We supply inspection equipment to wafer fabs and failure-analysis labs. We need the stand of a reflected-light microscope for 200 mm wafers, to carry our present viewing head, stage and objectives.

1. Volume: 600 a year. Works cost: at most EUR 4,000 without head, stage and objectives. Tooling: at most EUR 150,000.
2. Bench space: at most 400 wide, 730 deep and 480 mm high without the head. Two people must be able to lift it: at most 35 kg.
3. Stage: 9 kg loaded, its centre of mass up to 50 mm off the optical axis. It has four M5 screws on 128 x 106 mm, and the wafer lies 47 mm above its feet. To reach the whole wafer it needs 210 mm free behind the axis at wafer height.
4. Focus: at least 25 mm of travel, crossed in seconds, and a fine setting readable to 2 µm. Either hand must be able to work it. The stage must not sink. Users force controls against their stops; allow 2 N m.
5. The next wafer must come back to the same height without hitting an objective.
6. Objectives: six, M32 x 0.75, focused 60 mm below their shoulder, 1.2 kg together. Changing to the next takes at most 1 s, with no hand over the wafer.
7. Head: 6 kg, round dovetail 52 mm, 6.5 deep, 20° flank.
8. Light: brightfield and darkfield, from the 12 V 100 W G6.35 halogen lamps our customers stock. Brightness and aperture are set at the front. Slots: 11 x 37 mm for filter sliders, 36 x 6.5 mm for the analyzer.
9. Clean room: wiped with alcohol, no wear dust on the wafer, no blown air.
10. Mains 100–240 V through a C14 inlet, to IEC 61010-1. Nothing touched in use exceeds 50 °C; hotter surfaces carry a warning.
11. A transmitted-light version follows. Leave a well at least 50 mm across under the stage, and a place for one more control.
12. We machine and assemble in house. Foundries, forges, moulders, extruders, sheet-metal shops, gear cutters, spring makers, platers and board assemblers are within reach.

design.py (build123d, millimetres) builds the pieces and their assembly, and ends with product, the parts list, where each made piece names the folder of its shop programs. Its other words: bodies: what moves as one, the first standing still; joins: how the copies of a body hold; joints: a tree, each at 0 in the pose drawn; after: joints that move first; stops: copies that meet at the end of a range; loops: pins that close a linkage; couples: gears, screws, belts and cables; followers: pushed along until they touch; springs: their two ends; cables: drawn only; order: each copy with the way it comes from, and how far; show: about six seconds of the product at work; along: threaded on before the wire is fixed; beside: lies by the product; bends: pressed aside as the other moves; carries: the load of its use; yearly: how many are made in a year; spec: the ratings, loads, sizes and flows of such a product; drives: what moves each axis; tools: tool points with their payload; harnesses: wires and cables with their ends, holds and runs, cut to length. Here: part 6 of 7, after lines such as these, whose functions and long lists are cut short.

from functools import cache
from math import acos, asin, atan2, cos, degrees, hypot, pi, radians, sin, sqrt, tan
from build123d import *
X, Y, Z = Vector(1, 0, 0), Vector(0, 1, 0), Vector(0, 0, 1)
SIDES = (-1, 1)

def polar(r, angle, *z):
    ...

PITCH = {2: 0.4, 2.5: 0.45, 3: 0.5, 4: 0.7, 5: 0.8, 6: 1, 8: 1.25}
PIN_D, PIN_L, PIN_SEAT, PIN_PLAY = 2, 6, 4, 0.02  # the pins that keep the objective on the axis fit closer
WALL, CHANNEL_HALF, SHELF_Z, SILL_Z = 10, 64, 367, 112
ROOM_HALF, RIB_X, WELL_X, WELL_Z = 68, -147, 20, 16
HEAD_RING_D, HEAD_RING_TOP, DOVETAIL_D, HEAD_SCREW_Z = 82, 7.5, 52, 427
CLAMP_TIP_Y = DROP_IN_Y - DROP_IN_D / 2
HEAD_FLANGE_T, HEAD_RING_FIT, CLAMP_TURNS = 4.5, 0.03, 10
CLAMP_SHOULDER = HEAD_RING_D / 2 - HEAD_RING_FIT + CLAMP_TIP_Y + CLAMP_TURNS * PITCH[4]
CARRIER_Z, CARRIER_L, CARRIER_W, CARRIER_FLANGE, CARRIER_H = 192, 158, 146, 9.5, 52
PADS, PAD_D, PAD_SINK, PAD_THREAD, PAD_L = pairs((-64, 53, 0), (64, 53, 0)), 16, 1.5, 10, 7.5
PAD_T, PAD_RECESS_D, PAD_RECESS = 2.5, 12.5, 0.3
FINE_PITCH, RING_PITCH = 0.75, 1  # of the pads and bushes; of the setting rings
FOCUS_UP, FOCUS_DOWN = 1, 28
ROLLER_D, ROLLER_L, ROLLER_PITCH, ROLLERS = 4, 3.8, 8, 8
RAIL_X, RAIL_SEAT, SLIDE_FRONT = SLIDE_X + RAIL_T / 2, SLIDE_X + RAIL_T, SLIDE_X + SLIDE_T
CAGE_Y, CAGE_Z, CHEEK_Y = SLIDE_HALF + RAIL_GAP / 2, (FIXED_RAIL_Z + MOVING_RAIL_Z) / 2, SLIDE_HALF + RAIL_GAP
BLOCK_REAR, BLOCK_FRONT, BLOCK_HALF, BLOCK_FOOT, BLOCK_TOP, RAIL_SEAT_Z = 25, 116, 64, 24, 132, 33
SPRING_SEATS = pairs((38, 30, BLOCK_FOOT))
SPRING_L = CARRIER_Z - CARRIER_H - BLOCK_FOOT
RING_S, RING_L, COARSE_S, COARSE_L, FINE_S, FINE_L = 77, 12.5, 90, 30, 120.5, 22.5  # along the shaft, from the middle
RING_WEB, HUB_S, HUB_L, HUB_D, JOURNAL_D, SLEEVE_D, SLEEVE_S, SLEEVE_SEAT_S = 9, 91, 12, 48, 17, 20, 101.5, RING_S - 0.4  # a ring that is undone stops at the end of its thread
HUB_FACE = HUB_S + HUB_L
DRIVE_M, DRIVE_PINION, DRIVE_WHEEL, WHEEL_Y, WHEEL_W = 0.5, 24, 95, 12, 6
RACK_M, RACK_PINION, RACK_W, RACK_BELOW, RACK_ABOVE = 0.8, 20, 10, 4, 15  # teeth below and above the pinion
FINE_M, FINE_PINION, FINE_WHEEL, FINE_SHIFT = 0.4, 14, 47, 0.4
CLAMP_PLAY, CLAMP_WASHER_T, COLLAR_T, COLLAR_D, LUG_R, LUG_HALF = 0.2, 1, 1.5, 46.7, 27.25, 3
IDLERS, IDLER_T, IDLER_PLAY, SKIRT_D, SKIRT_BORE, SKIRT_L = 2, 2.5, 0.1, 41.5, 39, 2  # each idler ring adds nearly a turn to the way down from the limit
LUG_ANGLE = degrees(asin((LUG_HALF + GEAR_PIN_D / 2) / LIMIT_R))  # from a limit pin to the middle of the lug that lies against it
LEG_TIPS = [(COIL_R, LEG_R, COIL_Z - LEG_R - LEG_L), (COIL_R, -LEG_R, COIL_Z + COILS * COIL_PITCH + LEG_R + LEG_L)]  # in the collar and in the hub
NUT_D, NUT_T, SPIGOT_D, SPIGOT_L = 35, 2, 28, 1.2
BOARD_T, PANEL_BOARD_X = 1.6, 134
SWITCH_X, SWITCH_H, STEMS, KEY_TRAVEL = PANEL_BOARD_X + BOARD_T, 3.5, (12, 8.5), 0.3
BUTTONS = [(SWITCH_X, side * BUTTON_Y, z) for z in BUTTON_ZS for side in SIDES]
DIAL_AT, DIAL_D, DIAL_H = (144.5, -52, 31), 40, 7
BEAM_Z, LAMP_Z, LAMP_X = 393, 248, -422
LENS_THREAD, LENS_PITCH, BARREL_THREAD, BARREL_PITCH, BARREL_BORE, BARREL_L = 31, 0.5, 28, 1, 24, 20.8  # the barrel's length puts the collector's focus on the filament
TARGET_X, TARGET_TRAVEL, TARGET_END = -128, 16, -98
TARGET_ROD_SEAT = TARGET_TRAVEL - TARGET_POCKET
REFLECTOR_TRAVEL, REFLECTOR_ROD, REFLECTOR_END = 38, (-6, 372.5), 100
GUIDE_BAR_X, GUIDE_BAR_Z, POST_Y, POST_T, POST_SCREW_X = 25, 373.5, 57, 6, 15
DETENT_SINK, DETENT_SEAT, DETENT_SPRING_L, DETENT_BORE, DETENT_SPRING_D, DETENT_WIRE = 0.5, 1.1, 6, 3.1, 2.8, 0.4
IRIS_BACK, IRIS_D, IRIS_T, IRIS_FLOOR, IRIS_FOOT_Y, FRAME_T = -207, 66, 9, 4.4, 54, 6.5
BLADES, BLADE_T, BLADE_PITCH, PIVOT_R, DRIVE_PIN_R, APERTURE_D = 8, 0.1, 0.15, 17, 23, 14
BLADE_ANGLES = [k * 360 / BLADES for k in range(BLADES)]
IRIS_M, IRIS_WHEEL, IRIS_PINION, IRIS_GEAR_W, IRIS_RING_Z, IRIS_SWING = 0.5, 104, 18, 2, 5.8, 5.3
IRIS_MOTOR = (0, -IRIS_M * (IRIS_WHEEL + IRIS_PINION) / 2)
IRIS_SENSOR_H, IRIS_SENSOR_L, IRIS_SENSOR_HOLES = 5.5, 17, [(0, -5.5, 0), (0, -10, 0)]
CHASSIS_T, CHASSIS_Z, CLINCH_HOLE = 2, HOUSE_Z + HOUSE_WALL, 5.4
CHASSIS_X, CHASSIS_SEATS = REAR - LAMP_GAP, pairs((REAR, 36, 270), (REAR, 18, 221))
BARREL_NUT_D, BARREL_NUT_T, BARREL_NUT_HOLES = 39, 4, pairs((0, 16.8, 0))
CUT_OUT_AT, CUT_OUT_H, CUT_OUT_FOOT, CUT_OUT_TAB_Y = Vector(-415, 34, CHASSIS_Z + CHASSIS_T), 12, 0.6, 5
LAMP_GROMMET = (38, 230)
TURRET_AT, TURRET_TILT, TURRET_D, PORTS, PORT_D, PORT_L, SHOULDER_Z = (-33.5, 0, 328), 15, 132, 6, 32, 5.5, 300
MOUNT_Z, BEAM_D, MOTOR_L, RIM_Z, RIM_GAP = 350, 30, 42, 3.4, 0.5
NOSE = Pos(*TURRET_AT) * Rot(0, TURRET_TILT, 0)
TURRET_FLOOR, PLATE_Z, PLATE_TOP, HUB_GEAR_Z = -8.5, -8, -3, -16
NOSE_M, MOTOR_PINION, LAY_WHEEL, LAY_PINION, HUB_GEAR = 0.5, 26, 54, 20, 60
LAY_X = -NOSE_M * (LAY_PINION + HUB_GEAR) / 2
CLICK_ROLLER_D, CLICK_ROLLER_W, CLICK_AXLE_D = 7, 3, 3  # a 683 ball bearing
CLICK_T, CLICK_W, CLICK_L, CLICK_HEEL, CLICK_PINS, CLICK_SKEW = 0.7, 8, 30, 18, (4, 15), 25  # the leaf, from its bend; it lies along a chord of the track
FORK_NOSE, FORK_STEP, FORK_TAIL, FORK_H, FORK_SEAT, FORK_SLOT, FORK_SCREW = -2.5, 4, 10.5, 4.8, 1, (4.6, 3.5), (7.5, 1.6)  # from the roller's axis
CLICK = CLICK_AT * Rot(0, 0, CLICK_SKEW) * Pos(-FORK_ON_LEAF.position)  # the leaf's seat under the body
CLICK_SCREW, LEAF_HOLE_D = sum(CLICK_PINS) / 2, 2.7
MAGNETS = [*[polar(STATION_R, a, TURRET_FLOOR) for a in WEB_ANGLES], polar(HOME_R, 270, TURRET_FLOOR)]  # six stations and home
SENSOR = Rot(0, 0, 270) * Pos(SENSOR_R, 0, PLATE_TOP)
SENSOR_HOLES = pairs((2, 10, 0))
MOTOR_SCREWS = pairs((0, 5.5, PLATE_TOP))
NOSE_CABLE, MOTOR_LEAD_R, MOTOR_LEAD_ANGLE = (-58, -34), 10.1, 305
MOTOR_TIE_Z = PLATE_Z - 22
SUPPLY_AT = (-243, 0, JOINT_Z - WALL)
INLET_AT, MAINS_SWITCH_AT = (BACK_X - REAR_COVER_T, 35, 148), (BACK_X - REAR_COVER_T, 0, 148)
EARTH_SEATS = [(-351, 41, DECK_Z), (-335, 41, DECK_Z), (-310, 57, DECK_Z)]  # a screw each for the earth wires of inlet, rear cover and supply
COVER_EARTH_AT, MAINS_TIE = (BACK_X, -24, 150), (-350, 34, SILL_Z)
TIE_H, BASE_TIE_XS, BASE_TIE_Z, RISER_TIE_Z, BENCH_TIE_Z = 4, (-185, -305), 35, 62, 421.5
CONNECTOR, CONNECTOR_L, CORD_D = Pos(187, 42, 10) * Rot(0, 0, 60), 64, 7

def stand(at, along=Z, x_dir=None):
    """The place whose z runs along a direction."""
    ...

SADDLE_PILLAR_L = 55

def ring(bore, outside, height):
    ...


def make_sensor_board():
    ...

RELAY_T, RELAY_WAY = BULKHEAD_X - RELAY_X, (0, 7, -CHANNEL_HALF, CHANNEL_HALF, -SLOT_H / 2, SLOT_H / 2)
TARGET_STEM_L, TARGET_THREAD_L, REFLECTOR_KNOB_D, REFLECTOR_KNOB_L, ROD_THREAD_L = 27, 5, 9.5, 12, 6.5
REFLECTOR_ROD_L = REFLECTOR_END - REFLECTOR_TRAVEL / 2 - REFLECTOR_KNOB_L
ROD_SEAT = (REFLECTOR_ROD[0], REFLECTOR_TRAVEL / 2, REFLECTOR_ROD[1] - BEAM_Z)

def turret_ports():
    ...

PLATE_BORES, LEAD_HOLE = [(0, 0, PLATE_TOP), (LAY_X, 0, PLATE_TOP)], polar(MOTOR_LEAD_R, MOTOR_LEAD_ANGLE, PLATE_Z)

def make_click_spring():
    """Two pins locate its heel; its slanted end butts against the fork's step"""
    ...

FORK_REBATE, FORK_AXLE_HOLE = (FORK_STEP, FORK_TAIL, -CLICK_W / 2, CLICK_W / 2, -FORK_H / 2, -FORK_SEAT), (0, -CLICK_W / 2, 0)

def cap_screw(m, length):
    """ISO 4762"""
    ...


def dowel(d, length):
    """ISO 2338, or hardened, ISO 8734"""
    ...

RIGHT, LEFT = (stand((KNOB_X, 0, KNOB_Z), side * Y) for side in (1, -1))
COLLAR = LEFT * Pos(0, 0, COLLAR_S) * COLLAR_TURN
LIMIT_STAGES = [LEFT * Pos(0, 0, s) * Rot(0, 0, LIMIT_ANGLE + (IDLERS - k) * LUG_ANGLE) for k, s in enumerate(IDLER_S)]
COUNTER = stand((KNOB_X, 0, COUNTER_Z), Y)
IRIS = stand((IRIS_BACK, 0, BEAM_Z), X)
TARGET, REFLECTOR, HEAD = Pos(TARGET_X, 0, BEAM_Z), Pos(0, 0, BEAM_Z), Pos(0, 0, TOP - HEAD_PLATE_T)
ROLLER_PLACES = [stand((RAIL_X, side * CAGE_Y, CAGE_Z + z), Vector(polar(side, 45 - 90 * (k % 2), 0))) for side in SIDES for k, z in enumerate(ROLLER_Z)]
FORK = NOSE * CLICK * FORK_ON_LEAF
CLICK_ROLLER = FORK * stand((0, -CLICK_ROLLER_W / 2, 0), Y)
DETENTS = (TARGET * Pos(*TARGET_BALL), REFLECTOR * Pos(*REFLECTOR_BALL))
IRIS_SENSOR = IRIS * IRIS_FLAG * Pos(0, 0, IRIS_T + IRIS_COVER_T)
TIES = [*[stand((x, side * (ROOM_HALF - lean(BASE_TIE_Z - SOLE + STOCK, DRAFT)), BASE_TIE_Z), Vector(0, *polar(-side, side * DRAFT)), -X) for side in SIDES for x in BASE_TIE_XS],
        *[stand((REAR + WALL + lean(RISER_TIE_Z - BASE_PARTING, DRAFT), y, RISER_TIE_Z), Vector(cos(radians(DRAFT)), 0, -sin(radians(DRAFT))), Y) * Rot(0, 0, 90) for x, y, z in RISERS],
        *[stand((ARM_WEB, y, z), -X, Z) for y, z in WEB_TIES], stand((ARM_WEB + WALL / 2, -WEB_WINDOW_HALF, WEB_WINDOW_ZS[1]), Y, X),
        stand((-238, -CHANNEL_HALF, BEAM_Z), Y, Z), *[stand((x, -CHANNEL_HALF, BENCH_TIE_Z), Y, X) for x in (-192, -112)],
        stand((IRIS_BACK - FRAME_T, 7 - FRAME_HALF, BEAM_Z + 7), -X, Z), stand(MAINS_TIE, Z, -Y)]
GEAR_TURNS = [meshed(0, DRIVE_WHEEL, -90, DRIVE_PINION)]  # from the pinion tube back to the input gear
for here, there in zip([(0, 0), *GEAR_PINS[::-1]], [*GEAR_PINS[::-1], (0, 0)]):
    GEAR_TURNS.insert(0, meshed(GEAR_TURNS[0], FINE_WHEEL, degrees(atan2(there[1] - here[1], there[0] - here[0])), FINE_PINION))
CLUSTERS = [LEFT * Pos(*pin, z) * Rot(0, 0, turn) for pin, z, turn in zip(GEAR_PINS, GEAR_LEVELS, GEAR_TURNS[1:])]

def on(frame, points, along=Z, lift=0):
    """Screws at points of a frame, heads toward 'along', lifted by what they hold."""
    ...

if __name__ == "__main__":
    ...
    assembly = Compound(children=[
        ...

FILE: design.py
        FORK * stand(FORK_AXLE_HOLE, Y) * dowel(CLICK_AXLE_D, CLICK_W),  # Click axle-1
        CLICK_ROLLER * ring(CLICK_AXLE_D, 4.3, CLICK_ROLLER_W),  # Click roller inner-1
        CLICK_ROLLER * ring(4.4, CLICK_ROLLER_D, CLICK_ROLLER_W),  # Click roller outer-1
        FORK * stand((*FORK_SCREW, -FORK_SEAT - CLICK_T), -Z) * cap_screw(2.5, 4),  # Click fork screw-1
        NOSE * CLICK * make_click_spring(),  # Click spring-1
        NOSE * CLICK * Pos(CLICK_SCREW, 0, CLICK_T) * cap_screw(3, 6),  # Click spring screw-1
        *[NOSE * CLICK * Pos(x, 0, -PIN_SEAT) * dowel(PIN_D, PIN_L) for x in CLICK_PINS],  # Click spring pin
        NOSE * SENSOR * make_sensor_board(),  # Sensor board-1
        *[p * cap_screw(2, 6) for p in on(NOSE * SENSOR, SENSOR_HOLES, Z, BOARD_T)],  # Sensor board screw
    ])


# ================================================================ Product
WHITE, BLACK_PAINT, BLACK, ANODISED, DARK_STEEL = "#f1f0ea paint", "#15161b paint", "#17181c plastic", "#17181c anodised aluminium", "blackened steel"
MADE = {
    ("aluminium A356", WHITE): "Base, Arm",
    ("aluminium A356", BLACK_PAINT): "Stage carrier, Lamp housing, Lamp hood",
    ("aluminium A356", "aluminium"): "Focus block",
    ("aluminium 6061-T6", WHITE): "Head plate",
    ("aluminium 5052-H32", WHITE): "Top cover, Side panel, Slide cover, Pinhole cover, Back plate",
    ("steel DC01", WHITE): "Rear cover",
    ("steel DC01", BLACK_PAINT): "Vent cover, Hood angle, Light trap",
    ("steel DC01", DARK_STEEL): "Field stop",
    ("galvanised steel DX51D", "zinc steel"): "Bottom plate, Lamp chassis",
    ("ABS V0", "#f1f0ea plastic"): "Saddle cover, Front cover",
    ("ABS", BLACK): "Setting ring, Coarse knob, Fine knob, Knob cap, Button, Brightness dial",
    ("TPE", "#f0e6c0 plastic"): "Centring cap",
    ("acetal (POM)", BLACK): "Thrust washer, Hub washer, Brake washer, Prism slot blank",
    ("aluminium 6061-T6", ANODISED): "Head ring, Focus slide, Cage stop, Collector barrel, Barrel nut, Relay block, Lens holder, Lens ring, Lens spacer, Iris frame, Iris housing, Iris cover, "
                                     "Target guide, Reflector slide, Guide post, Stray light tube, Reflector knob, Nosepiece body, Motor plate, Gear shield",
    ("aluminium 6063-T6", ANODISED): "Light duct, Filter guide, Polarizer guide",
    ("aluminium 6061-T6", "aluminium"): "Bearing cartridge",
    ("brass C360", "brass"): "Focus sleeve, Sleeve bush, Coarse tube, Knob hub, Gear hub, Gear bridge, Collar nut, Gear spacer, Iris ring, Iris pinion, "
                             "Target slide, Hub gear, Lay wheel, Click fork",
    ("brass C360", "chrome"): "Turret",
    ("acetal (POM)", "white plastic"): "Roller cage",
    ("stainless steel 303", "stainless steel"): "Head clamp screw, Stage pad, Spring rod, Fine shaft, Input gear, Target rod, Guide bar, Reflector rod, Motor pinion, Lay pinion",
    ("stainless steel 304", "stainless steel"): "Limit collar, Idler ring, Clamp washer, Heat shield",
    ("stainless steel 17-4PH", "stainless steel"): "Tube yoke",
    ("alloy steel 42CrMo4", "steel"): "Cluster pinion, Output gear, Pinion tube, Race ring",  # quenched and tempered bar, nitrided when cut
    ("alloy steel 42CrMo4", DARK_STEEL): "Rack, Drive wheel, Cluster wheel, Countershaft",  # quenched and tempered bar, not nitrided
    ("bearing steel 100Cr6", "steel"): "Race rail",
    ("spring steel", DARK_STEEL): "Balance spring, Detent spring, Limit spring, Iris blade",
    ("spring steel", "steel"): "Click spring",
    ("FR4", "green plastic"): "Control board, Panel board, Sensor board",
}
STANDARD = {
    "ISO4762 M8x25": "Arm bolt", "ISO4762 M6x16": "Block bolt", "ISO4762 M5x20": "Carrier screw", "ISO4762 M4x25": "Centring screw",
    "ISO4762 M4x20": "Rack screw, Relay screw, Nosepiece screw", "ISO4762 M4x10": "Head plate screw", "ISO4762 M3x20": "Post screw",
    "ISO4762 M3x12": "Rail screw", "ISO4762 M3x10": "Bench screw", "ISO4762 M3x8": "Head ring screw", "ISO4762 M3x6": "Click spring screw", "ISO4762 M2.5x10": "Yoke screw", "ISO4762 M2.5x4": "Click fork screw",
    "ISO4762 M2x8": "Iris sensor screw", "ISO4762 M2x6": "Iris cover screw, Iris motor screw, Field stop screw, Sensor board screw", "ISO4762 M2x5": "Race ring screw",
    "ISO7380 M4x8": "Bottom screw, Rear cover screw, Supply screw", "ISO7380 M4x10": "Earth screw, Lamp housing screw", "ISO7380 M4x16": "Chassis screw", "ISO7380 M3x16": "Hood angle screw",
    "ISO7380 M3x6": "Vent cover screw, Panel board screw, Control board screw, Rail end screw, Hood screw, Light trap screw",
    "ISO10642 M4x12": "Back plate screw", "ISO10642 M3x25": "Front cover screw", "ISO10642 M3x16": "Cage stop screw", "ISO10642 M3x10": "Motor plate screw, Duct screw",
    "ISO10642 M3x8": "Saddle screw, Top cover front screw, Top cover rear screw, Pinhole cover screw", "ISO10642 M2x20": "Knob screw", "ISO10642 M2x10": "Gear shield screw", "ISO10642 M2x8": "Turret motor screw",
    "ISO4026 M8x10": "Lock hole plug", "ISO4026 M4x8": "Lock screw", "ISO4026 M4x6": "Preload screw", "ISO4026 M4x5": "Detent screw",
    "ISO4026 M3x5": "Prism slot screw", "ISO4026 M2x3": "Pinion screw",
    "ISO2338 6x16": "Dowel", "ISO2338 4x12": "Nosepiece dowel", "ISO2338 3x8": "Click axle", "ISO2338 2.5x4": "Limit pin", "ISO2338 2x6": "Race ring pin, Click spring pin",
    "ISO2338 1.5x10": "Iris flag pin", "ISO2338 1.5x6": "Blade pivot", "ISO2338 1.5x4": "Blade drive pin",
    "ISO10511 M3": "Knob nut", "ISO7089 M3": "Knob washer", "NYLON M4": "Drag washer, Iris clamp washer",
    "CLINCH M4": "Chassis nut", "STUD M3x10": "Socket stud", "STUD M3x8": "Cut-out stud", "DIN137 M3": "Socket washer, Cut-out washer, Heat shield washer",
    "ISO4032 M3": "Socket nut, Cut-out nut, Heat shield nut", "STUD M4x12": "Earth stud", "ISO4032 M4": "Earth nut",
    "BEARING 626": "Countershaft bearing outer, Countershaft bearing inner", "BEARING 683": "Click roller outer, Click roller inner", "BALL 3": "Detent ball", "MAGNET 3x2": "Station magnet",
    "FOOT 25x4": "Foot", "SWITCH rocker": "Mains switch",
}


def unit(name, material, finish, grams, *threads):
    return {"bought": name, "material": material, "finish": finish, "grams": grams, **({"threads": list(threads)} if threads else {})}


def thread(male, d, pitch, z0, z1, x=0, y=0):
    return {"male": male, "d": d, "pitch": pitch, "from": [x, y, z0], "to": [x, y, z1]}


TURRET_BEARING = "thin-section four-point ball bearing 107.95 x 120.65 x 6.35, preloaded"
TURRET_MOTOR = "DC gear motor 17 mm 12 V 3 W, planetary 84:1, with suppression capacitor"
IRIS_STEPPER = "geared stepper motor 15 mm 12 V 1 W, 18 degrees, 100:1"
POT = "potentiometer 9 mm 10 k, right angle, D shaft 6"
LIGHT_WAVE_WASHER = {**unit("wave spring washer 4.3 x 9 x 0.1, two waves, free height 1.3, 5 N/mm", "spring steel", DARK_STEEL, 0.04), "flexible": True}
PIECES = {
    **{name: {"folder": name.lower().replace(" ", "_"), "material": material, "finish": finish} for (material, finish), names in MADE.items() for name in names.split(", ")},
    **{name: {"bought": standard} for standard, names in STANDARD.items() for name in names.split(", ")},
    "Hose clip": unit("self-adhesive nylon hose clip 12", "PA6", "white plastic", 2),
    "Roller": unit("cylindrical roller 4 x 3.8, graded", "bearing steel 100Cr6", "steel", 0.4),
    "Travel pin": unit("hardened dowel pin ISO 8734 4 x 20", "bearing steel 100Cr6", "steel", 2),
    "Gear pin": unit("hardened dowel pin ISO 8734 2.5 x 20", "bearing steel 100Cr6", "steel", 0.8),
    "Wheel pin": unit("spring pin ISO 8752 3 x 20", "spring steel", DARK_STEEL, 0.7),
    "Chassis spacer": unit("PEEK spacer 4.3 x 12 x 8", "PEEK", "#c8b89a plastic", 1),
    "Chassis washer": unit("PEEK washer 4.3 x 12 x 2", "PEEK", "#c8b89a plastic", 0.26),
    "Heat shield spacer": unit("steatite spacer 3.2 x 7 x 6", "steatite", "white ceramic", 0.5),
    "Thermal cut-out": unit("bimetal thermal cut-out KSD301, ceramic, opens at 110 C, 16 A", "steatite", "white ceramic", 7),
    "Saddle pillar": unit("hexagon spacer M3 x 55, male-female", "brass C360", "brass", 11, thread(True, 3, 0.5, 0, -6), thread(False, 3, 0.5, SADDLE_PILLAR_L, SADDLE_PILLAR_L - 8)),
    "Board pillar": unit("hexagon spacer M3 x 18, male-female", "brass C360", "brass", 3.5, thread(True, 3, 0.5, 0, -6), thread(False, 3, 0.5, 18, 10)),
    "Long key switch": unit("tactile switch 12 x 12 x 12", "PA6", BLACK, 1),
    "Long key stem": unit("tactile switch 12 x 12 x 12", "PA6", BLACK, 0.2),
    "Short key switch": unit("tactile switch 12 x 12 x 8.5", "PA6", BLACK, 1),
    "Short key stem": unit("tactile switch 12 x 12 x 8.5", "PA6", BLACK, 0.2),
    "Potentiometer": unit(POT, "PBT-GF30", "green plastic", 3),
    "Potentiometer shaft": unit(POT, "aluminium 6061-T6", "aluminium", 1),
    "Light pipe": unit("light pipe 3 x 15, with press-in ribs", "PC", "dark green plastic", 0.1),
    "Power supply": unit("enclosed power supply 100-240 V to 15 V 150 W, 159 x 97 x 30, with mounting ears", "aluminium 5052-H32", "aluminium", 500),
    "Mains inlet": unit("IEC C14 inlet 250 V with fuse T3.15 A, snap-in", "PA6 V0", BLACK, 14),
    "Cord connector": unit("moulded IEC C13 connector of a mains cord, 250 V 10 A", "PVC", "#b4b6be plastic", 28),
    "Adapter": unit("mains adapter 12 V 1.5 A for a camera", "PC", BLACK, 170),
    "Adapter plug": unit("moulded barrel plug 5.5 x 2.1", "PVC", BLACK, 4),
    "Rail end washer": unit("large washer ISO 7093 3.2 x 9 x 0.8", "stainless steel 304", "stainless steel", 0.35),
    "Earth washer": unit("serrated lock washer DIN 6798 A4.3", "spring steel", "zinc steel", 0.3),
    "Drag wave washer": LIGHT_WAVE_WASHER,
    "Torque wave washer": {**unit("wave spring washer 21 x 34 x 0.3, three waves, free height 1.7, 63 N/mm", "spring steel", DARK_STEEL, 1.3), "flexible": True},
    "Brake wave washer": {**unit("wave spring washer 20.4 x 28 x 0.4, three waves, free height 1.35, 125 N/mm", "spring steel", DARK_STEEL, 0.9), "flexible": True},
    "Tie mount": unit("self-adhesive cable tie mount 12 x 12", "PA6", "white plastic", 0.3),
    "Lamp grommet": unit("silicone grommet 4.4 in 11 x 2", "silicone", "black rubber", 0.7),
    "Warning sign": unit("self-adhesive hot-surface sign ISO 7010-W017, side 30, polycarbonate", "PC", "#f4c300 plastic", 0.09),
    "Lamp socket": unit("ceramic lamp holder G6.35 10 A with leads", "steatite", "white ceramic", 9),
    "Halogen lamp": unit("halogen lamp 12 V 100 W G6.35", "glass", "clear", 3),
    "Heat filter": unit("heat-absorbing filter glass 30 x 3, toughened", "glass", "clear", 5.3),
    "Collector lens": unit("aspheric collector lens 30, f 26", "glass", "clear", 12),
    "Relay lens": unit("biconvex lens 30, f 500, coated", "glass", "clear", 5.5),
    "Aperture lens": unit("biconvex lens 30, f 100, coated", "glass", "clear", 6.5),
    "Field lens": unit("achromatic lens 30, f 80, coated", "glass", "clear", 11),
    "Folding mirror": unit("front-surface mirror 35 x 35 x 2", "glass", "chrome", 6),
    "Half mirror": unit("plate beam splitter 50:50, 50 x 36 x 1", "glass", "clear", 4.5),
    "Ring mirror": unit("darkfield ring mirror 50 x 36 x 1, bore 20 at 45 degrees", "glass", "chrome", 3.5),
    "Darkfield stop": unit("biconcave lens 30, f -175, with central stop 20", "glass", "clear", 3.4),
    "Target reticle": unit("cross-line reticle 13 x 1", "glass", "clear", 0.3),
    "Guide bush": unit("dry polymer plain bush 5 x 7 x 8", "acetal (POM)", BLACK, 0.2),
    "Centring plunger": unit("spring plunger M6 x 14, pin stroke 2, 15 to 44 N", "steel C45", DARK_STEEL, 2, thread(True, 6, PITCH[6], 0, -14)),
    "Iris clamp screw": unit("shoulder screw 4 x 8, M3", "stainless steel 303", "stainless steel", 2, thread(True, 3, PITCH[3], 0, -7)),
    "Iris wave washer": LIGHT_WAVE_WASHER,
    "Iris motor": unit(IRIS_STEPPER, "steel DC01", "zinc steel", 14),
    "Iris motor shaft": unit(IRIS_STEPPER, "stainless steel 303", "steel", 0.65),
    "Iris sensor": unit("slotted optical sensor 5 V, gap 3, with PicoBlade 3 socket", "PC", BLACK, 1.3),
    "Turret bearing outer": unit(TURRET_BEARING, "bearing steel 100Cr6", "steel", 47),
    "Turret bearing inner": unit(TURRET_BEARING, "bearing steel 100Cr6", "steel", 44),
    "Turret motor": unit(TURRET_MOTOR, "steel C45", "chrome", 46, *[thread(False, 2, 0.4, 0, -4, x, y) for x, y, z in MOTOR_SCREWS]),
    "Turret motor shaft": unit(TURRET_MOTOR, "stainless steel 303", "steel", 0.75),
    "Turret encoder": unit("magnetic encoder 18 mm, 16 lines, 5 V, with six leads for itself and its motor", "PBT-GF30", BLACK, 4),
    "Lead bush": unit("nylon shoulder bush 3.2 x 4.75 x 5, flange 6.5", "PA6", "white plastic", 0.1),
    "Lay bush": unit("sintered bronze bush 4 x 6 x 5", "sintered bronze", "bronze", 0.6),
}
for name in ("Head plate screw", "Top cover rear screw", "Pinhole cover screw", "Hood screw", "Hood angle screw", "Carrier screw", "Vent cover screw", "Prism slot screw", "Light trap screw"):
    PIECES[name]["finish"] = DARK_STEEL
for name in ("Saddle screw", "Front cover screw", "Top cover front screw"):
    PIECES[name]["finish"] = "zinc steel"
PIECES["Chassis screw"]["finish"], PIECES["Heat shield"]["inside"] = "stainless steel", BLACK_PAINT
for name in ("Click spring", "Roller cage"):
    PIECES[name]["flexible"] = True


def cross_thread(d, pitch, start, end):
    return {"male": False, "d": d, "pitch": pitch, "from": list(start), "to": list(end)}


for name, threads in {
    "Stage pad": [thread(True, PAD_THREAD, FINE_PITCH, 0, -PAD_L), thread(False, 5, PITCH[5], PAD_T, -PAD_L)],
    "Stage carrier": [thread(False, PAD_THREAD, FINE_PITCH, -PAD_SINK, -PAD_L - 3, x, y) for x, y, z in PADS],
    "Turret": [cross_thread(PORT_D, 0.75, port.position, (port * Pos(0, 0, PORT_L)).position) for port in turret_ports()],
    "Head clamp screw": [thread(True, 4, PITCH[4], 1.5, CLAMP_SHOULDER - 2 * PITCH[4])],
    "Head ring": [cross_thread(4, PITCH[4], *[(0, y, HEAD_SCREW_Z - HEAD.position.Z) for y in (-HEAD_RING_D / 2, CLAMP_TIP_Y)])],
    "Spring rod": [thread(True, 6, PITCH[6], 0, WELL_Z - BLOCK_FOOT)],
    "Focus block": [thread(False, 6, 1, z, WELL_Z, x, y) for x, y, z in SPRING_SEATS],
    "Focus sleeve": [t for s in SIDES for t in (thread(True, SLEEVE_D, 1, s * (HUB_S - 0.1), s * (SLEEVE_SEAT_S + 2)), thread(False, 14, 0.75, s * SLEEVE_S, s * (SLEEVE_S - 10)))],
    "Sleeve bush": [thread(True, 14, 0.75, 0, -8)],
    "Setting ring": [thread(False, SLEEVE_D, 1, 0, RING_WEB)],
    "Collar nut": [thread(False, SLEEVE_D, RING_PITCH, -SPIGOT_L, NUT_T)],
    "Collector barrel": [thread(True, BARREL_THREAD, BARREL_PITCH, -CHASSIS_T, -6), thread(False, LENS_THREAD, LENS_PITCH, BARREL_L, BARREL_L - 4.5)],
    "Barrel nut": [thread(False, BARREL_THREAD, BARREL_PITCH, 0, BARREL_NUT_T)],
    "Lens ring": [thread(True, LENS_THREAD, LENS_PITCH, 0, 3)],
    "Lens holder": [cross_thread(LENS_THREAD, LENS_PITCH, (0, 0, 0), (4.5, 0, 0))],
    "Relay block": [cross_thread(LENS_THREAD, LENS_PITCH, (RELAY_T, 0, 0), (RELAY_T - 4.5, 0, 0))],
    "Target rod": [thread(True, 2.5, PITCH[2.5], 0, -TARGET_THREAD_L)],
    "Target slide": [cross_thread(2.5, PITCH[2.5], (0, TARGET_ROD_SEAT, 0), (0, TARGET_ROD_SEAT + TARGET_THREAD_L + 1, 0))],
    "Reflector rod": [thread(True, 4, PITCH[4], 0, -ROD_THREAD_L), thread(True, 4, PITCH[4], REFLECTOR_ROD_L, REFLECTOR_ROD_L + ROD_THREAD_L)],
    "Reflector slide": [cross_thread(4, PITCH[4], ROD_SEAT, Vector(ROD_SEAT) - Y * ROD_THREAD_L)],
    "Reflector knob": [thread(False, 4, 0.7, 0, 7.5)],
}.items():
    PIECES[name]["threads"] = threads


def some(name, *numbers):
    return [f"{name}-{k}" for k in numbers]


def every(name, count, first=1):
    return some(name, *range(first, first + count))


def ones(names):
    return [f"{name}-1" for name in names.split(", ")]


def joint(name, kind, parent, place, axis=None, span=None, **more):
    """A joint that moves the body of its own name, about or along the z of its place."""
    return {"name": name, "type": kind, "on": parent, "moves": name, "at": list(place.position), "axis": list(axis or place.z_axis.direction), **({"range": span} if span else {}), **more}


def geared(follows, drive, ratio, follower, driver):
    return {"follows": follows, "drive": drive, "ratio": ratio, "between": [follower, driver]}


def rolling(follows, ratio, roller):
    return {**geared(follows, "focus", ratio, f"Roller-{roller + 1}", f"Race rail-{roller // ROLLERS + 3}"), "friction": True, "planet": True}


def put(copies, way=None, travel=30):
    return {"put": [copies] if isinstance(copies, str) else copies, **({"from": list(way), "travel": travel} if way else {})}


def led(copies, *moves):
    return {**put(copies), "path": [list(move) for move in moves]}


def moulded_on(copy, place, length):
    return {"on": copy, "by": "mould", "at": list((place * Pos(length, 0, 0)).position), "out": list(place.x_axis.direction)}


def wire_end(copy, by, point, out, row, **more):
    return {"on": copy, "by": by, "at": list(point), "out": list(out), "row": list(row), **more}


def earth_end(number, out):
    return wire_end(f"Earth screw-{number}", "ring M4", EARTH_SEATS[number - 1], out, -Z)


def socket_lead(side):
    return wire_end("Lamp socket-1", "lead", (LAMP_X + 7, side * 1.75, 219), X, Y)


def cut_out_tab(side):
    return wire_end("Thermal cut-out-1", "flag 6.3 bare", CUT_OUT_AT + Vector(0, side * CUT_OUT_TAB_Y, CUT_OUT_H + 6), X, Z)


def board_end(board, reference):
    return {"board": f"{board} board-1", "ref": reference}


def tied(number, bundle_d):
    place = TIES[number - 1]
    return {"tie": f"Tie mount-{number}", "at": list((place * Pos(0, 0, TIE_H + bundle_d / 2)).position), "along": list(place.x_axis.direction)}


def nose_point(*point):
    return list((NOSE * Pos(*point)).position)


def group(name, *steps):
    return {"group": name, "steps": list(steps)}


TANG = LEFT * Rot(0, 0, GEAR_TURNS[-1]) * Pos(4, 0, HUB_FACE + 1.4)
UP = NOSE.z_axis.direction
LIFT = pi * RACK_M * RACK_PINION / 360  # mm a degree of the countershaft
COARSE_LIFT = LIFT * DRIVE_PINION / DRIVE_WHEEL
FINE_MESH = -FINE_PINION / FINE_WHEEL

RING_UNDONE, RING_CLAMPED = (round(360 * way / RING_PITCH) for way in (SLEEVE_SEAT_S - RING_S, CLAMP_PLAY))
LUG_SWING = 360 - 2 * LUG_ANGLE
LUGS = {"limit collar": "Limit collar-1", "idler 1": "Idler ring-1", "idler 2": "Idler ring-2"}
KEY_STEMS, KEY_SWITCHES = (every(f"Long key {part}", 2) + every(f"Short key {part}", 2) for part in ("stem", "switch"))
INLET_TABS, LAMP_PLUG, NOSE_PLUG, IRIS_PLUG = Vector(INLET_AT) + Vector(19, 0, 3), [-331, 42, 213], [-72, -48, 402], [-254, -38, 398]
COLOURS = ("red", "black", "orange", "brown", "yellow", "green", "violet", "grey", "blue", "white")
EARTH_WIRE, LAMP_WIRE = "0.75 mm2 green-yellow", "AWG16 PTFE white"
PANEL_NETS = ("+5V", "GND", "DIAL", "PILOT", "KEY1", "KEY2", "KEY3", "KEY4")
NOSE_NETS = ("MOTOR+", "MOTOR-", "+5V", "GND", "ENC_A", "ENC_B", "+5V", "GND", "STATION", "HOME")
IRIS_NETS, IRIS_SENSOR_NETS = ("IRIS_A1", "IRIS_A2", "IRIS_B1", "IRIS_B2"), ("+5V", "GND", "IRIS_HOME")
THREAD_LOCKED = {
    "Stage carrier-1": every("Stage pad", 4), "Focus block-1": every("Preload screw", 3),
    "Iris pinion-1": ["Pinion screw-1"], "Motor pinion-1": ["Pinion screw-2"], "Iris frame-1": ["Centring plunger-1"], "Target guide-1": ["Detent screw-1"], "Target slide-1": ["Target rod-1"],
    "Reflector slide-1": ["Detent screw-2", "Reflector rod-1"], "Reflector rod-1": ["Reflector knob-1"], "Focus sleeve-1": ["Collar nut-1", *every("Sleeve bush", 2)],
}
KEYS = ("turret back key", "iris close key", "turret on key", "iris open key")


def rail_end_steps(way, *numbers):
    return [put(some(f"Rail end {piece}", *numbers), way) for piece in ("washer", "screw")]


def knob_steps(k, way):
    """The outer pieces of the left (1) or right (2) focus knobs."""
    return [put(f"Coarse knob-{k}", way, 50), put(every("Knob screw", 3, 3 * k - 2), way), put(f"Drag washer-{k}", way), put(f"Drag wave washer-{k}", way),
            put(f"Fine knob-{k}", way), put(f"Knob washer-{k}", way), put(f"Knob nut-{k}", way), put(f"Knob cap-{k}", way)]


product = {
    "name": "wafer inspection microscope stand",
    "yearly": 600,
    "pieces": PIECES,
    "bodies": {
        "frame": ["Base-1"],
        "focus": [*ones("Stage carrier, Focus slide, Rack"), *every("Stage pad", 4), *every("Carrier screw", 4), *every("Rack screw", 2), *some("Race rail", 3, 4), *every("Rail screw", 6, 7),
                  *every("Cage stop", 2), *every("Cage stop screw", 2), *some("Rail end washer", 5, 6), *some("Rail end screw", 5, 6)],
        "countershaft": [*ones("Countershaft, Drive wheel, Wheel pin"), *every("Countershaft bearing inner", 2)],
        "coarse": [*ones("Coarse tube, Gear hub, Knob hub"), "Limit pin-3", *every("Gear pin", 6), *every("Gear bridge", 2), *every("Gear spacer", 10), *every("Tube yoke", 2), *every("Yoke screw", 4),
                   *every("Coarse knob", 2), *every("Knob screw", 6)],
        "fine": [*ones("Fine shaft, Input gear"), *every("Fine knob", 2), *every("Knob washer", 2), *every("Knob nut", 2), *every("Knob cap", 2),
                 *every("Drag washer", 2), *every("Drag wave washer", 2)],  # only friction takes these washers round
        **{f"cluster {k}": [f"Cluster pinion-{k}", f"Cluster wheel-{k}"] for k in (1, 2, 3)},
        "output gear": ["Output gear-1"],
        "pinion": ["Pinion tube-1"],
        **{f"cage {k}": [f"Roller cage-{k}"] for k in (1, 2)},
        **{f"roller {k + 1}": [f"Roller-{k + 1}"] for k in range(2 * ROLLERS)},
        "clamp ring": ["Setting ring-1"],
        "torque ring": ["Setting ring-2"],
        "limit collar": ["Limit collar-1"],
        **{f"idler {k}": [f"Idler ring-{k}", f"Limit pin-{k}"] for k in (1, 2)},
        "turret": [*ones("Turret, Turret bearing outer, Race ring, Hub gear"), *every("Race ring screw", 6), *every("Race ring pin", 2), *every("Station magnet", len(MAGNETS))],
        "lay shaft": ones("Lay pinion, Lay wheel"),
        "turret motor": [*ones("Turret motor shaft, Motor pinion"), "Pinion screw-2"],
        "click": ones("Click fork, Click axle, Click roller inner, Click fork screw"),
        "click roller": ["Click roller outer-1"],
        "iris": ["Iris ring-1", "Iris flag pin-1", *every("Blade drive pin", BLADES)],
        "iris motor": ones("Iris motor shaft, Iris pinion, Pinion screw"),
        **{f"blade {k + 1}": [f"Iris blade-{k + 1}"] for k in range(BLADES)},
        "target": ones("Target slide, Target reticle, Target rod"),
        "target detent": ["Detent ball-1"],
        "reflector": [*ones("Reflector slide, Half mirror, Ring mirror, Stray light tube, Darkfield stop, Reflector rod, Reflector knob"), *every("Guide bush", 2), "Detent spring-2", "Detent screw-2"],
        "reflector detent": ["Detent ball-2"],
        "brightness": ones("Potentiometer shaft, Brightness dial"),
        **{key: [stem, f"Button-{k + 1}"] for k, (key, stem) in enumerate(zip(KEYS, KEY_STEMS))},
        "head clamp": ["Head clamp screw-1"],
    },
    "joins": [
        *[[copy, "Base-1", "press"] for copy in every("Dowel", 4)],
        *[[copy, "Base-1", "glue"] for copy in every("Foot", 4)],
        *[[copy, seat, "glue"] for copy, seat in zip(every("Tie mount", len(TIES)), 6 * ["Base-1"] + 7 * ["Arm-1"] + ["Iris frame-1", "Arm-1"])],
        ["Hose clip-1", "Arm-1", "glue"], ["Side panel-1", "Arm-1", "glue"], ["Slide cover-1", "Arm-1", "glue"],
        *[[copy, "Lamp housing-1", "glue"] for copy in every("Warning sign", 2)],
        *[[copy, "Side panel-1", "snap"] for copy in every("Centring cap", 2)],
        ["Travel pin-1", "Focus block-1", "press"],
        *[[copy, seat, "press"] for copy, seat in zip(every("Limit pin", 3), (*every("Idler ring", IDLERS), "Gear hub-1"))],
        *[[copy, plate, "press"] for k, seat in enumerate(ones("Gear hub, Knob hub"), 1) for copy in every("Gear pin", 3, 3 * k - 2) for plate in (seat, f"Gear bridge-{k}")],
        *[[copy, "Countershaft-1", "press"] for copy in every("Countershaft bearing inner", 2)],
        *[["Wheel pin-1", seat, "press"] for seat in ones("Drive wheel, Countershaft")],
        *[[f"Cluster wheel-{k}", f"Cluster pinion-{k}", "press"] for k in (1, 2, 3)],
        *[[copy, "Fine shaft-1", "press"] for copy in ("Input gear-1", *every("Fine knob", 2))],
        *[[f"Knob cap-{k}", f"Fine knob-{k}", "snap"] for k in (1, 2)],
        *[[copy, "Panel board-1", "solder"] for copy in (*KEY_SWITCHES, "Potentiometer-1")],
        *[[f"Button-{k + 1}", stem, "press"] for k, stem in enumerate(KEY_STEMS)],
        ["Brightness dial-1", "Potentiometer shaft-1", "press"], ["Light pipe-1", "Front cover-1", "press"],
        ["Mains inlet-1", "Rear cover-1", "snap"], ["Mains switch-1", "Rear cover-1", "snap"], ["Earth stud-1", "Rear cover-1", "press"],
        *[[copy, "Lamp chassis-1", "press"] for copy in every("Chassis nut", 2) + every("Socket stud", 2) + every("Cut-out stud", 2)],
        ["Halogen lamp-1", "Lamp socket-1", "press"],  # the holder's spring contacts grip its pins
        *[[copy, "Light duct-1", "glue"] for copy in every("Folding mirror", 2)],
        *[[copy, "Iris housing-1", "press"] for copy in every("Blade pivot", BLADES)],
        *[[copy, "Iris ring-1", "press"] for copy in (*every("Blade drive pin", BLADES), "Iris flag pin-1")],
        ["Target reticle-1", "Target slide-1", "glue"],
        *[[copy, "Reflector slide-1", "glue"] for copy in ones("Half mirror, Ring mirror, Darkfield stop")],
        ["Stray light tube-1", "Ring mirror-1", "glue"],
        *[[copy, "Reflector slide-1", "press"] for copy in every("Guide bush", 2)],
        ["Hub gear-1", "Turret-1", "press"], ["Lay wheel-1", "Lay pinion-1", "press"], ["Lay bush-1", "Motor plate-1", "press"],
        *[[copy, seat, "press"] for name, seat in (("Nosepiece dowel", "Nosepiece body-1"), ("Click spring pin", "Nosepiece body-1"), ("Race ring pin", "Turret-1")) for copy in every(name, 2)],
        *[["Click axle-1", seat, "press"] for seat in ones("Click fork, Click roller inner")],
        ["Turret encoder-1", "Turret motor-1", "glue"],  # the motor's maker fits it
        *[[copy, "Turret-1", "glue"] for copy in every("Station magnet", len(MAGNETS))],
        *[[copy, seat, "glue"] for seat, copies in THREAD_LOCKED.items() for copy in copies],  # weak thread lock, which a key still undoes
    ],
    "joints": [
        joint("focus", "slide", "frame", Pos(RAIL_X, 0, CAGE_Z), span=[-FOCUS_DOWN, FOCUS_UP]),
        joint("countershaft", "hinge", "frame", COUNTER),
        joint("coarse", "hinge", "frame", RIGHT, span=[-FOCUS_UP / COARSE_LIFT, FOCUS_DOWN / COARSE_LIFT], holds_by=["Brake washer-1", "Gear hub-1"]),
        joint("fine", "hinge", "coarse", RIGHT, holds_by=["Drag washer-1", "Coarse knob-1"]),
        *[joint(f"cluster {k + 1}", "hinge", "coarse", place, Y) for k, place in enumerate(CLUSTERS)],
        joint("output gear", "hinge", "coarse", LEFT * Pos(0, 0, HUB_FACE), Y),  # it sits on the pinion tube and turns as one with it
        joint("pinion", "hinge", "frame", RIGHT),
        *[joint(f"cage {k + 1}", "slide", "frame", Pos(RAIL_X, side * CAGE_Y, CAGE_Z), span=[-FOCUS_DOWN / 2, FOCUS_UP / 2]) for k, side in enumerate(SIDES)],
        *[joint(f"roller {k + 1}", "hinge", f"cage {k // ROLLERS + 1}", place) for k, place in enumerate(ROLLER_PLACES)],
        joint("clamp ring", "screw", "frame", LEFT * Pos(0, 0, RING_S), span=[RING_UNDONE, RING_CLAMPED], pitch=RING_PITCH),
        joint("torque ring", "screw", "frame", RIGHT * Pos(0, 0, RING_S), span=[RING_UNDONE, 216], pitch=RING_PITCH),
        # unclamped, the collar goes round with the knob; clamped, the three swings leave more than the whole stroke for lowering the stage
        joint("idler 2", "hinge", "coarse", LIMIT_STAGES[1], span=[0, LUG_SWING]),
        joint("idler 1", "hinge", "idler 2", LIMIT_STAGES[0], span=[0, LUG_SWING]),
        joint("limit collar", "hinge", "idler 1", COLLAR, span=[0, LUG_SWING]),
        joint("turret", "hinge", "frame", NOSE),
        joint("lay shaft", "hinge", "frame", NOSE * Pos(LAY_X, 0, PLATE_TOP)),
        joint("turret motor", "hinge", "frame", NOSE * Pos(0, 0, PLATE_Z)),
        joint("click", "hinge", "frame", NOSE * CLICK * Rot(90, 0, 0), span=[0, 1.4], flexes="Click spring-1"),
        joint("click roller", "hinge", "click", CLICK_ROLLER),
        joint("iris", "hinge", "frame", IRIS * Pos(0, 0, IRIS_RING_Z), span=[0, IRIS_SWING]),
        joint("iris motor", "hinge", "frame", IRIS * Pos(*IRIS_MOTOR)),
        *[joint(f"blade {k + 1}", "hinge", "frame", IRIS * Pos(*polar(PIVOT_R, a, IRIS_FLOOR))) for k, a in enumerate(BLADE_ANGLES)],
        joint("target", "slide", "frame", TARGET, -Y, [0, TARGET_TRAVEL], holds_by=["Detent ball-1", "Target slide-1"]),
        joint("target detent", "slide", "frame", DETENTS[0], span=[0, DETENT_SINK + 0.1]),
        joint("reflector", "slide", "frame", Pos(0, 0, GUIDE_BAR_Z), Y, [0, REFLECTOR_TRAVEL], holds_by=["Detent ball-2", "Guide bar-1"]),
        joint("reflector detent", "slide", "reflector", DETENTS[1], span=[0, DETENT_SINK + 0.1]),
        joint("brightness", "hinge", "frame", Pos(*DIAL_AT), span=[-150, 150], holds_by=["Potentiometer-1", "Potentiometer shaft-1"]),
        # a key doesn't stay down: its switch's dome returns it
        *[joint(key, "slide", "frame", Pos(*place), -X, [0, KEY_TRAVEL], holds_by=[switch, stem]) for key, place, switch, stem in zip(KEYS, BUTTONS, KEY_SWITCHES, KEY_STEMS)],
        joint("head clamp", "screw", "frame", Pos(0, -HEAD_RING_D / 2, HEAD_SCREW_Z), -Y, [-CLAMP_TURNS * 360, 15 * 360], pitch=PITCH[4], comes_out=True),
    ],
    "stops": [
        *[{"joint": "focus", "at": end, "between": ["Focus slide-1", "Travel pin-1"]} for end in (-FOCUS_DOWN, FOCUS_UP)],
        *[{"joint": "target", "at": end, "between": ["Target slide-1", "Target guide-1"]} for end in (0, TARGET_TRAVEL)],
        *[{"joint": "reflector", "at": end, "between": ["Reflector slide-1", post]} for end, post in zip((0, REFLECTOR_TRAVEL), every("Guide post", 2))],
        {"joint": "clamp ring", "at": RING_CLAMPED, "between": ["Setting ring-1", "Clamp washer-1"]},
        *[{"joint": name, "at": end, "between": [lug, pin]} for (name, lug), pin in zip(LUGS.items(), every("Limit pin", 3)) for end in (0, LUG_SWING)],
        {"joint": "head clamp", "at": -CLAMP_TURNS * 360, "between": ["Head clamp screw-1", "Head ring-1"]},
    ],
    "loops": [
        {"between": ["pinion", "output gear"], "type": "slot", "at": list(TANG.position), "axis": [0, 1, 0], "along": list(TANG.x_axis.direction)},
        *[{"between": [f"blade {k + 1}", "iris"], "type": "slot", "at": list((IRIS * Pos(*polar(DRIVE_PIN_R, a, IRIS_FLOOR))).position), "axis": [1, 0, 0], "along": [0, *polar(1, a)]}
          for k, a in enumerate(BLADE_ANGLES)],
    ],
    "couples": [
        geared("cluster 1", "fine", FINE_MESH, "Cluster wheel-1", "Input gear-1"),
        geared("cluster 2", "cluster 1", FINE_MESH, "Cluster wheel-2", "Cluster pinion-1"),
        geared("cluster 3", "cluster 2", FINE_MESH, "Cluster wheel-3", "Cluster pinion-2"),
        geared("output gear", "cluster 3", FINE_MESH, "Output gear-1", "Cluster pinion-3"),
        geared("countershaft", "pinion", -DRIVE_PINION / DRIVE_WHEEL, "Drive wheel-1", "Pinion tube-1"),
        geared("focus", "countershaft", LIFT, "Rack-1", "Countershaft-1"),
        *[rolling(f"cage {k + 1}", 0.5, k * ROLLERS + 3) for k in (0, 1)],
        *[rolling(f"roller {k + 1}", -degrees(1 / ROLLER_D), k) for k in range(2 * ROLLERS)],
        geared("lay shaft", "turret", -HUB_GEAR / LAY_PINION, "Lay pinion-1", "Hub gear-1"),
        geared("turret motor", "lay shaft", -LAY_WHEEL / MOTOR_PINION, "Motor pinion-1", "Lay wheel-1"),
        geared("iris motor", "iris", -IRIS_WHEEL / IRIS_PINION, "Iris pinion-1", "Iris ring-1"),
    ],
    "followers": [
        {"joint": "click", "between": ["Click roller outer-1", "Race ring-1"], "toward": -1},
        {"joint": "target detent", "between": ["Detent ball-1", "Target slide-1"], "toward": -1},
        {"joint": "reflector detent", "between": ["Detent ball-2", "Guide bar-1"], "toward": -1},
    ],
    "bends": [["Torque wave washer-1", "Setting ring-2"]],
    "springs": [
        *[{"copy": f"Balance spring-{k + 1}", "from": ["frame", [x, y, z]], "to": ["focus", [x, y, z + SPRING_L]]} for k, (x, y, z) in enumerate(SPRING_SEATS)],
        {"copy": "Limit spring-1", **{end: [body, list((COLLAR * Pos(*tip)).position)] for end, body, tip in zip(("from", "to"), ("limit collar", "coarse"), LEG_TIPS)}},
        *[{"copy": f"Detent spring-{k + 1}", "from": [f"{name} detent", list(place.position + Z * DETENT_SEAT)], "to": [body, list(place.position + Z * DETENT_SPRING_L)]}
          for k, (name, body, place) in enumerate(zip(("target", "reflector"), ("frame", "reflector"), DETENTS))],
    ],
    "drives": [
        # 0.1 N m and 95 rpm at the gearhead, through 54:26 and 60:20
        {"joint": "turret", "by": ["Turret motor-1", "Turret motor shaft-1"], "rated": 0.5, "peak": 1.0, "speed": 90, "brake": False},
        # 0.02 N m at the gearhead, through 104:18
        {"joint": "iris", "by": ["Iris motor-1", "Iris motor shaft-1"], "rated": 0.09, "peak": 0.12, "speed": 10, "brake": False},
    ],
    "tools": [{"on": "Stage carrier-1", "at": [0, 0, CARRIER_Z], "payload_kg": 9},  # an 8 x 8 inch stage with holder and wafer
              {"on": "Turret-1", "at": [0, 0, SHOULDER_Z], "payload_kg": 1.2}],  # six objectives, as if all hung on one port
    "carries": [{"on": every("Stage pad", 4), "newtons": 90}, {"on": ["Head ring-1"], "newtons": 60}],
    # Supplies: mains 100-240 V 1.8 A, fused inlet -> switch -> power supply; the inlet's earth has a screw of its own in the base, and supply and rear cover each another.
    #   15 V 10 A from the supply to the control board, which gives the lamp 0-12 V 8.3 A, the motors 12 V and the logic 5 V.
    # Lamp: 12 A fuse, overvoltage switch and dimmer on the control board, lamp feed up the power riser, then through the grommet to thermal cut-out and socket, in series.
    # Turret motor 12 V 0.4 A (H bridge), its encoder and the two Hall sensors of the sensor board: arm harness through the pillar and along the bench, then the nosepiece's own.
    # Iris stepper 12 V 0.1 A (stepper driver) and its optical home sensor 5 V: 7 wires in the arm harness, then the iris unit's own.
    # Four keys, brightness dial and pilot lamp on the panel board: panel harness in the channel under the focus block.
    "cables": [],
    "beside": ones("Cord connector, Adapter, Adapter plug"),
    "harnesses": [
        {"name": "Mains", "after": "Earth screw-1",  # the ring terminals lie on the serrated washers, and lift screw and nut by their thickness
         "ends": {"inlet": wire_end("Mains inlet-1", "spade 4.8 insulated", INLET_TABS, X, Y, pins={pin: list(INLET_TABS + Vector(0, y, z)) for pin, y, z in (("L", -7, 0), ("N", 7, 0), ("PE", 0, 4))}),
                  "switch": wire_end("Mains switch-1", "spade 4.8 insulated", Vector(MAINS_SWITCH_AT) + X * 11, X, Y, pitch=7),
                  "supply": wire_end("Power supply-1", "fork", Vector(SUPPLY_AT) + Vector(-73, 3, -14), -X, Y, pitch=9.5),
                  "earth": earth_end(1, -Y), "bond": earth_end(2, -Y), "cover": wire_end("Earth stud-1", "ring M4", COVER_EARTH_AT, -Z, X)},
         "holds": {"tie": tied(15, 6), "foot": {"at": [-346, 8, 92], "along": [0, 0, -1]}},
         "runs": [*[{"via": via, "cover": "sleeve"} for via in (["inlet", 85, [-322, 42, 140], [-338, 54, 124], "tie"], ["switch", 110, [-324, 10, 140], [-326, 36, 126], [-340, 52, 121], "tie"], ["tie", 44, "foot"])],
                  ["cover", 115, [-362, -20, 127], [-362, 15, 124], [-362, 50, 122], "tie"], ["foot", 40, "supply"], ["foot", 40, [-350, 17, 73], "earth"], ["foot", 40, [-339, 17, 73], "bond"]],
         "wires": [["L", "inlet.L", "switch.1", "0.75 mm2 brown", 1.8], ["L1", "switch.2", "supply.1", "0.75 mm2 brown", 1.8], ["N", "inlet.N", "supply.2", "0.75 mm2 blue", 1.8],
                   ["PE", "inlet.PE", "earth.1", EARTH_WIRE], ["PE", "bond.1", "cover.1", EARTH_WIRE]]},
        {"name": "Supply earth", "after": "Earth screw-1",
         "ends": {"supply": wire_end("Power supply-1", "fork", Vector(SUPPLY_AT) + Vector(-73, 17.5, -14), -X, Y), "earth": earth_end(3, -X)},
         "runs": [["supply", 65, [-340, 28, 60], [-338, 48, 63], "earth"]],
         "wires": [["PE", "earth.1", "supply.1", EARTH_WIRE]]},
        {"name": "Supply", "after": "Earth screw-1",
         "ends": {"supply": wire_end("Power supply-1", "fork", Vector(SUPPLY_AT) + Vector(73, 0, -14), X - Z, Y, pitch=9.5), "board": board_end("Control", "J1")},
         "runs": [["supply", 90, [-147, 2, 46], [-118, 5, 48], "board"]],
         "wires": [["+15V", "supply.1", "board.1", "AWG16 red", 8], ["GND", "supply.2", "board.2", "AWG16 black", 8]]},
        {"name": "Lamp feed", "after": "Earth screw-1",
         "ends": {"board": board_end("Control", "J2"), "lamp": {"by": "Mega-Fit 2", "at": LAMP_PLUG, "out": [1, 0, -1], "row": [0, 1, 0], "mates": "Lamp leads.plug", "after": "@lamp"}},
         "holds": {f"t{k}": tied(k, 6) for k in (3, 4, 5, 7)},
         "runs": [["board", 120, [-122, 30, 38], [-150, 36, 35], "t3", 122, "t4", 100, [-346, 36, 32], "t5", 145, [-348, 14, 105], [-322, 48, 132], "t7", 55, "lamp"]],
         "wires": [["LAMP+", "board.1", "lamp.1", "AWG16 600 V orange", 8.3], ["LAMP-", "board.2", "lamp.2", "AWG16 600 V grey", 8.3]]},
        {"name": "Lamp leads", "after": "Socket nut-1",
         "ends": {"socket": socket_lead(-1), "cut-out": cut_out_tab(1), "plug": {"by": "Mega-Fit 2", "at": LAMP_PLUG, "out": [-1, 0, 1], "row": [0, 1, 0], "mates": "Lamp feed.lamp", "fitted_in_place": True}},
         "holds": {"grommet": {"by": "Lamp grommet-1", "at": [CHASSIS_X - CHASSIS_T / 2, *LAMP_GROMMET], "along": [1, 0, 0]}},
         "runs": [["socket", 62, [-398, 16, 218], "grommet"], ["cut-out", 30, "grommet"], ["grommet", 53, "plug"]],
         "wires": [["LAMP+", "cut-out.1", "plug.1", LAMP_WIRE, 8.3], ["LAMP-", "socket.1", "plug.2", LAMP_WIRE, 8.3]]},
        {"name": "Lamp link", "after": "Socket nut-1",
         "ends": {"socket": socket_lead(1), "cut-out": cut_out_tab(-1)},
         "runs": [["socket", 40, [-403, 15, 223], "cut-out"]],
         "wires": [["LAMP_HOT", "cut-out.1", "socket.1", LAMP_WIRE, 8.3]]},
        {"name": "Panel", "after": "Lock hole plug-1",
         "ends": {"board": board_end("Control", "J4"), "panel": board_end("Panel", "J1")},
         "holds": {name: {"by": "tape", "on": "Base-1", "at": [x, 0, 11], "along": [1, 0, 0]} for name, x in (("rear", 35), ("front", 105))},
         "runs": [["board", 120, [-22, 0, 35], [5, 0, 14], "rear", 71, "front", 80, [126, 2, 16], [136, 14, 24], "panel"]],
         "wires": [[net, f"board.{k + 1}", f"panel.{k + 1}", f"AWG26 {COLOURS[k]}", 0.02] for k, net in enumerate(PANEL_NETS)]},
        {"name": "Arm", "after": "Earth screw-1",
         "ends": {"board": board_end("Control", "J3"), "iris": {"by": "PicoBlade 7", "at": IRIS_PLUG, "out": [0, 0, 1], "row": [0, 1, 0], "mates": "Iris.plug"},
                  "nose": {"by": "PicoBlade 10", "at": NOSE_PLUG, "out": [-1, 0, 1], "row": [0, 1, 0], "mates": "Nosepiece.plug"}},
         "holds": {f"t{k}": tied(k, 4.5) for k in (1, 2, 6, 8, 9, 10, 11, 12, 13)},
         "runs": [["board", 125, [-122, -28, 40], [-150, -36, 35], "t1", 122, "t2"],
                  {"via": ["t2", 90, [-344, -44, 32], "t6", 130, [-344, -25, 105], [-322, -44, 140], "t8", 100, "t9", 56, [-315, -17, 292], "t10", 138, [-286, -20, 305], [-238, -30, 348], [-238, -35, 370], "t11"], "cover": "braid"},
                  ["t11", 65, "t12", 81, "t13", 60, "nose"], ["iris", 55, [-247, -48, 420], "t11"]],
         "wires": [*[[net, f"board.{k + 1}", f"nose.{k + 1}", f"AWG28 {COLOURS[k]}", 0.4 if k < 2 else 0.02] for k, net in enumerate(NOSE_NETS)],
                   *[[net, f"board.{k + 11}", f"iris.{k + 1}", f"AWG28 {COLOURS[k]}", 0.1 if k < 4 else 0.02] for k, net in enumerate(IRIS_NETS + IRIS_SENSOR_NETS)]]},
        {"name": "Iris", "after": "Tie mount-14",
         "ends": {"motor": wire_end("Iris motor-1", "PicoBlade 4", (IRIS * Pos(-9, IRIS_MOTOR[1] + 5, -18)).position, -Y, X),
                  "home": wire_end("Iris sensor-1", "PicoBlade 3", (IRIS_SENSOR * Pos(0, -IRIS_SENSOR_L, IRIS_SENSOR_H / 2)).position, -IRIS_SENSOR.y_axis.direction, IRIS_SENSOR.x_axis.direction),
                  "plug": {"by": "PicoBlade 7", "at": IRIS_PLUG, "out": [0, 0, -1], "row": [0, 1, 0], "mates": "Arm.iris"}},
         "holds": {"t14": tied(14, 2.5), "fork": {"at": [-234, -27, 379], "along": [-1, 0, 0]}},
         "runs": [["home", 62, [-196, -36, 419], [-207, -39, 423], [-218, -40, 417], "t14", 35, "fork", 32, "plug"], ["motor", 24, "fork"]],
         "wires": [[net, f"motor.{k + 1}" if k < 4 else f"home.{k - 3}", f"plug.{k + 1}", f"AWG28 {COLOURS[k]}", 0.1 if k < 4 else 0.02] for k, net in enumerate(IRIS_NETS + IRIS_SENSOR_NETS)]},
        {"name": "Nosepiece", "after": "Sensor board screw-1",
         "ends": {"motor": wire_end("Turret encoder-1", "lead", nose_point(*LEAD_HOLE[:2], PLATE_Z - MOTOR_L), UP, (NOSE * Rot(0, 0, MOTOR_LEAD_ANGLE)).y_axis.direction, pitch=0.7),
                  "sensor": {**board_end("Sensor", "J1"), "fitted_in_place": True},
                  "plug": {"by": "PicoBlade 10", "at": NOSE_PLUG, "out": [1, 0, -1], "row": [0, 1, 0], "mates": "Arm.nose", "fitted_in_place": True}},
         "holds": {"tie": {"tie": "Turret motor-1", "at": nose_point(*LEAD_HOLE[:2], MOTOR_TIE_Z), "along": list(UP)}, "hole": {"at": [*NOSE_CABLE, MOUNT_Z], "along": [0, 0, 1]}},
         "runs": [{"via": ["motor", 21, "tie"], "cover": "shrink"},
                  {"via": ["tie", 81, nose_point(*LEAD_HOLE), nose_point(*LEAD_HOLE[:2], PLATE_TOP), nose_point(4, -13, 4), nose_point(-10, -23, 3), nose_point(-22, -31, 2), "hole"], "dressed": True, "cover": "shrink"},
                  ["sensor", 32, "hole"], ["hole", 65, [*NOSE_CABLE, SHELF_Z + 3], "plug"]],
         "wires": [[net, f"motor.{k + 1}" if k < 6 else f"sensor.{k - 5}", f"plug.{k + 1}", f"AWG30 {COLOURS[k]}", 0.4 if k < 2 else 0.02] for k, net in enumerate(NOSE_NETS)]},
        {"name": "Mains cord",
         "ends": {"connector": moulded_on("Cord connector-1", CONNECTOR, CONNECTOR_L), "wall": {"by": "open", "at": [385, 125, CORD_D / 2], "out": [-1, 1, 0]}},
         "runs": [["connector", 220, [241, 133, 6], [269, 156, 4], [301, 168, 4], [335, 162, 4], "wall"]],
         "cables": [{"kind": "3x0.75 grey mains cable", "d": CORD_D, "from": "connector", "to": "wall",
                     "cores": [["L", "1", "1", "brown", 1.8], ["N", "2", "2", "blue", 1.8], ["PE", "3", "3", "green-yellow"]]}]},
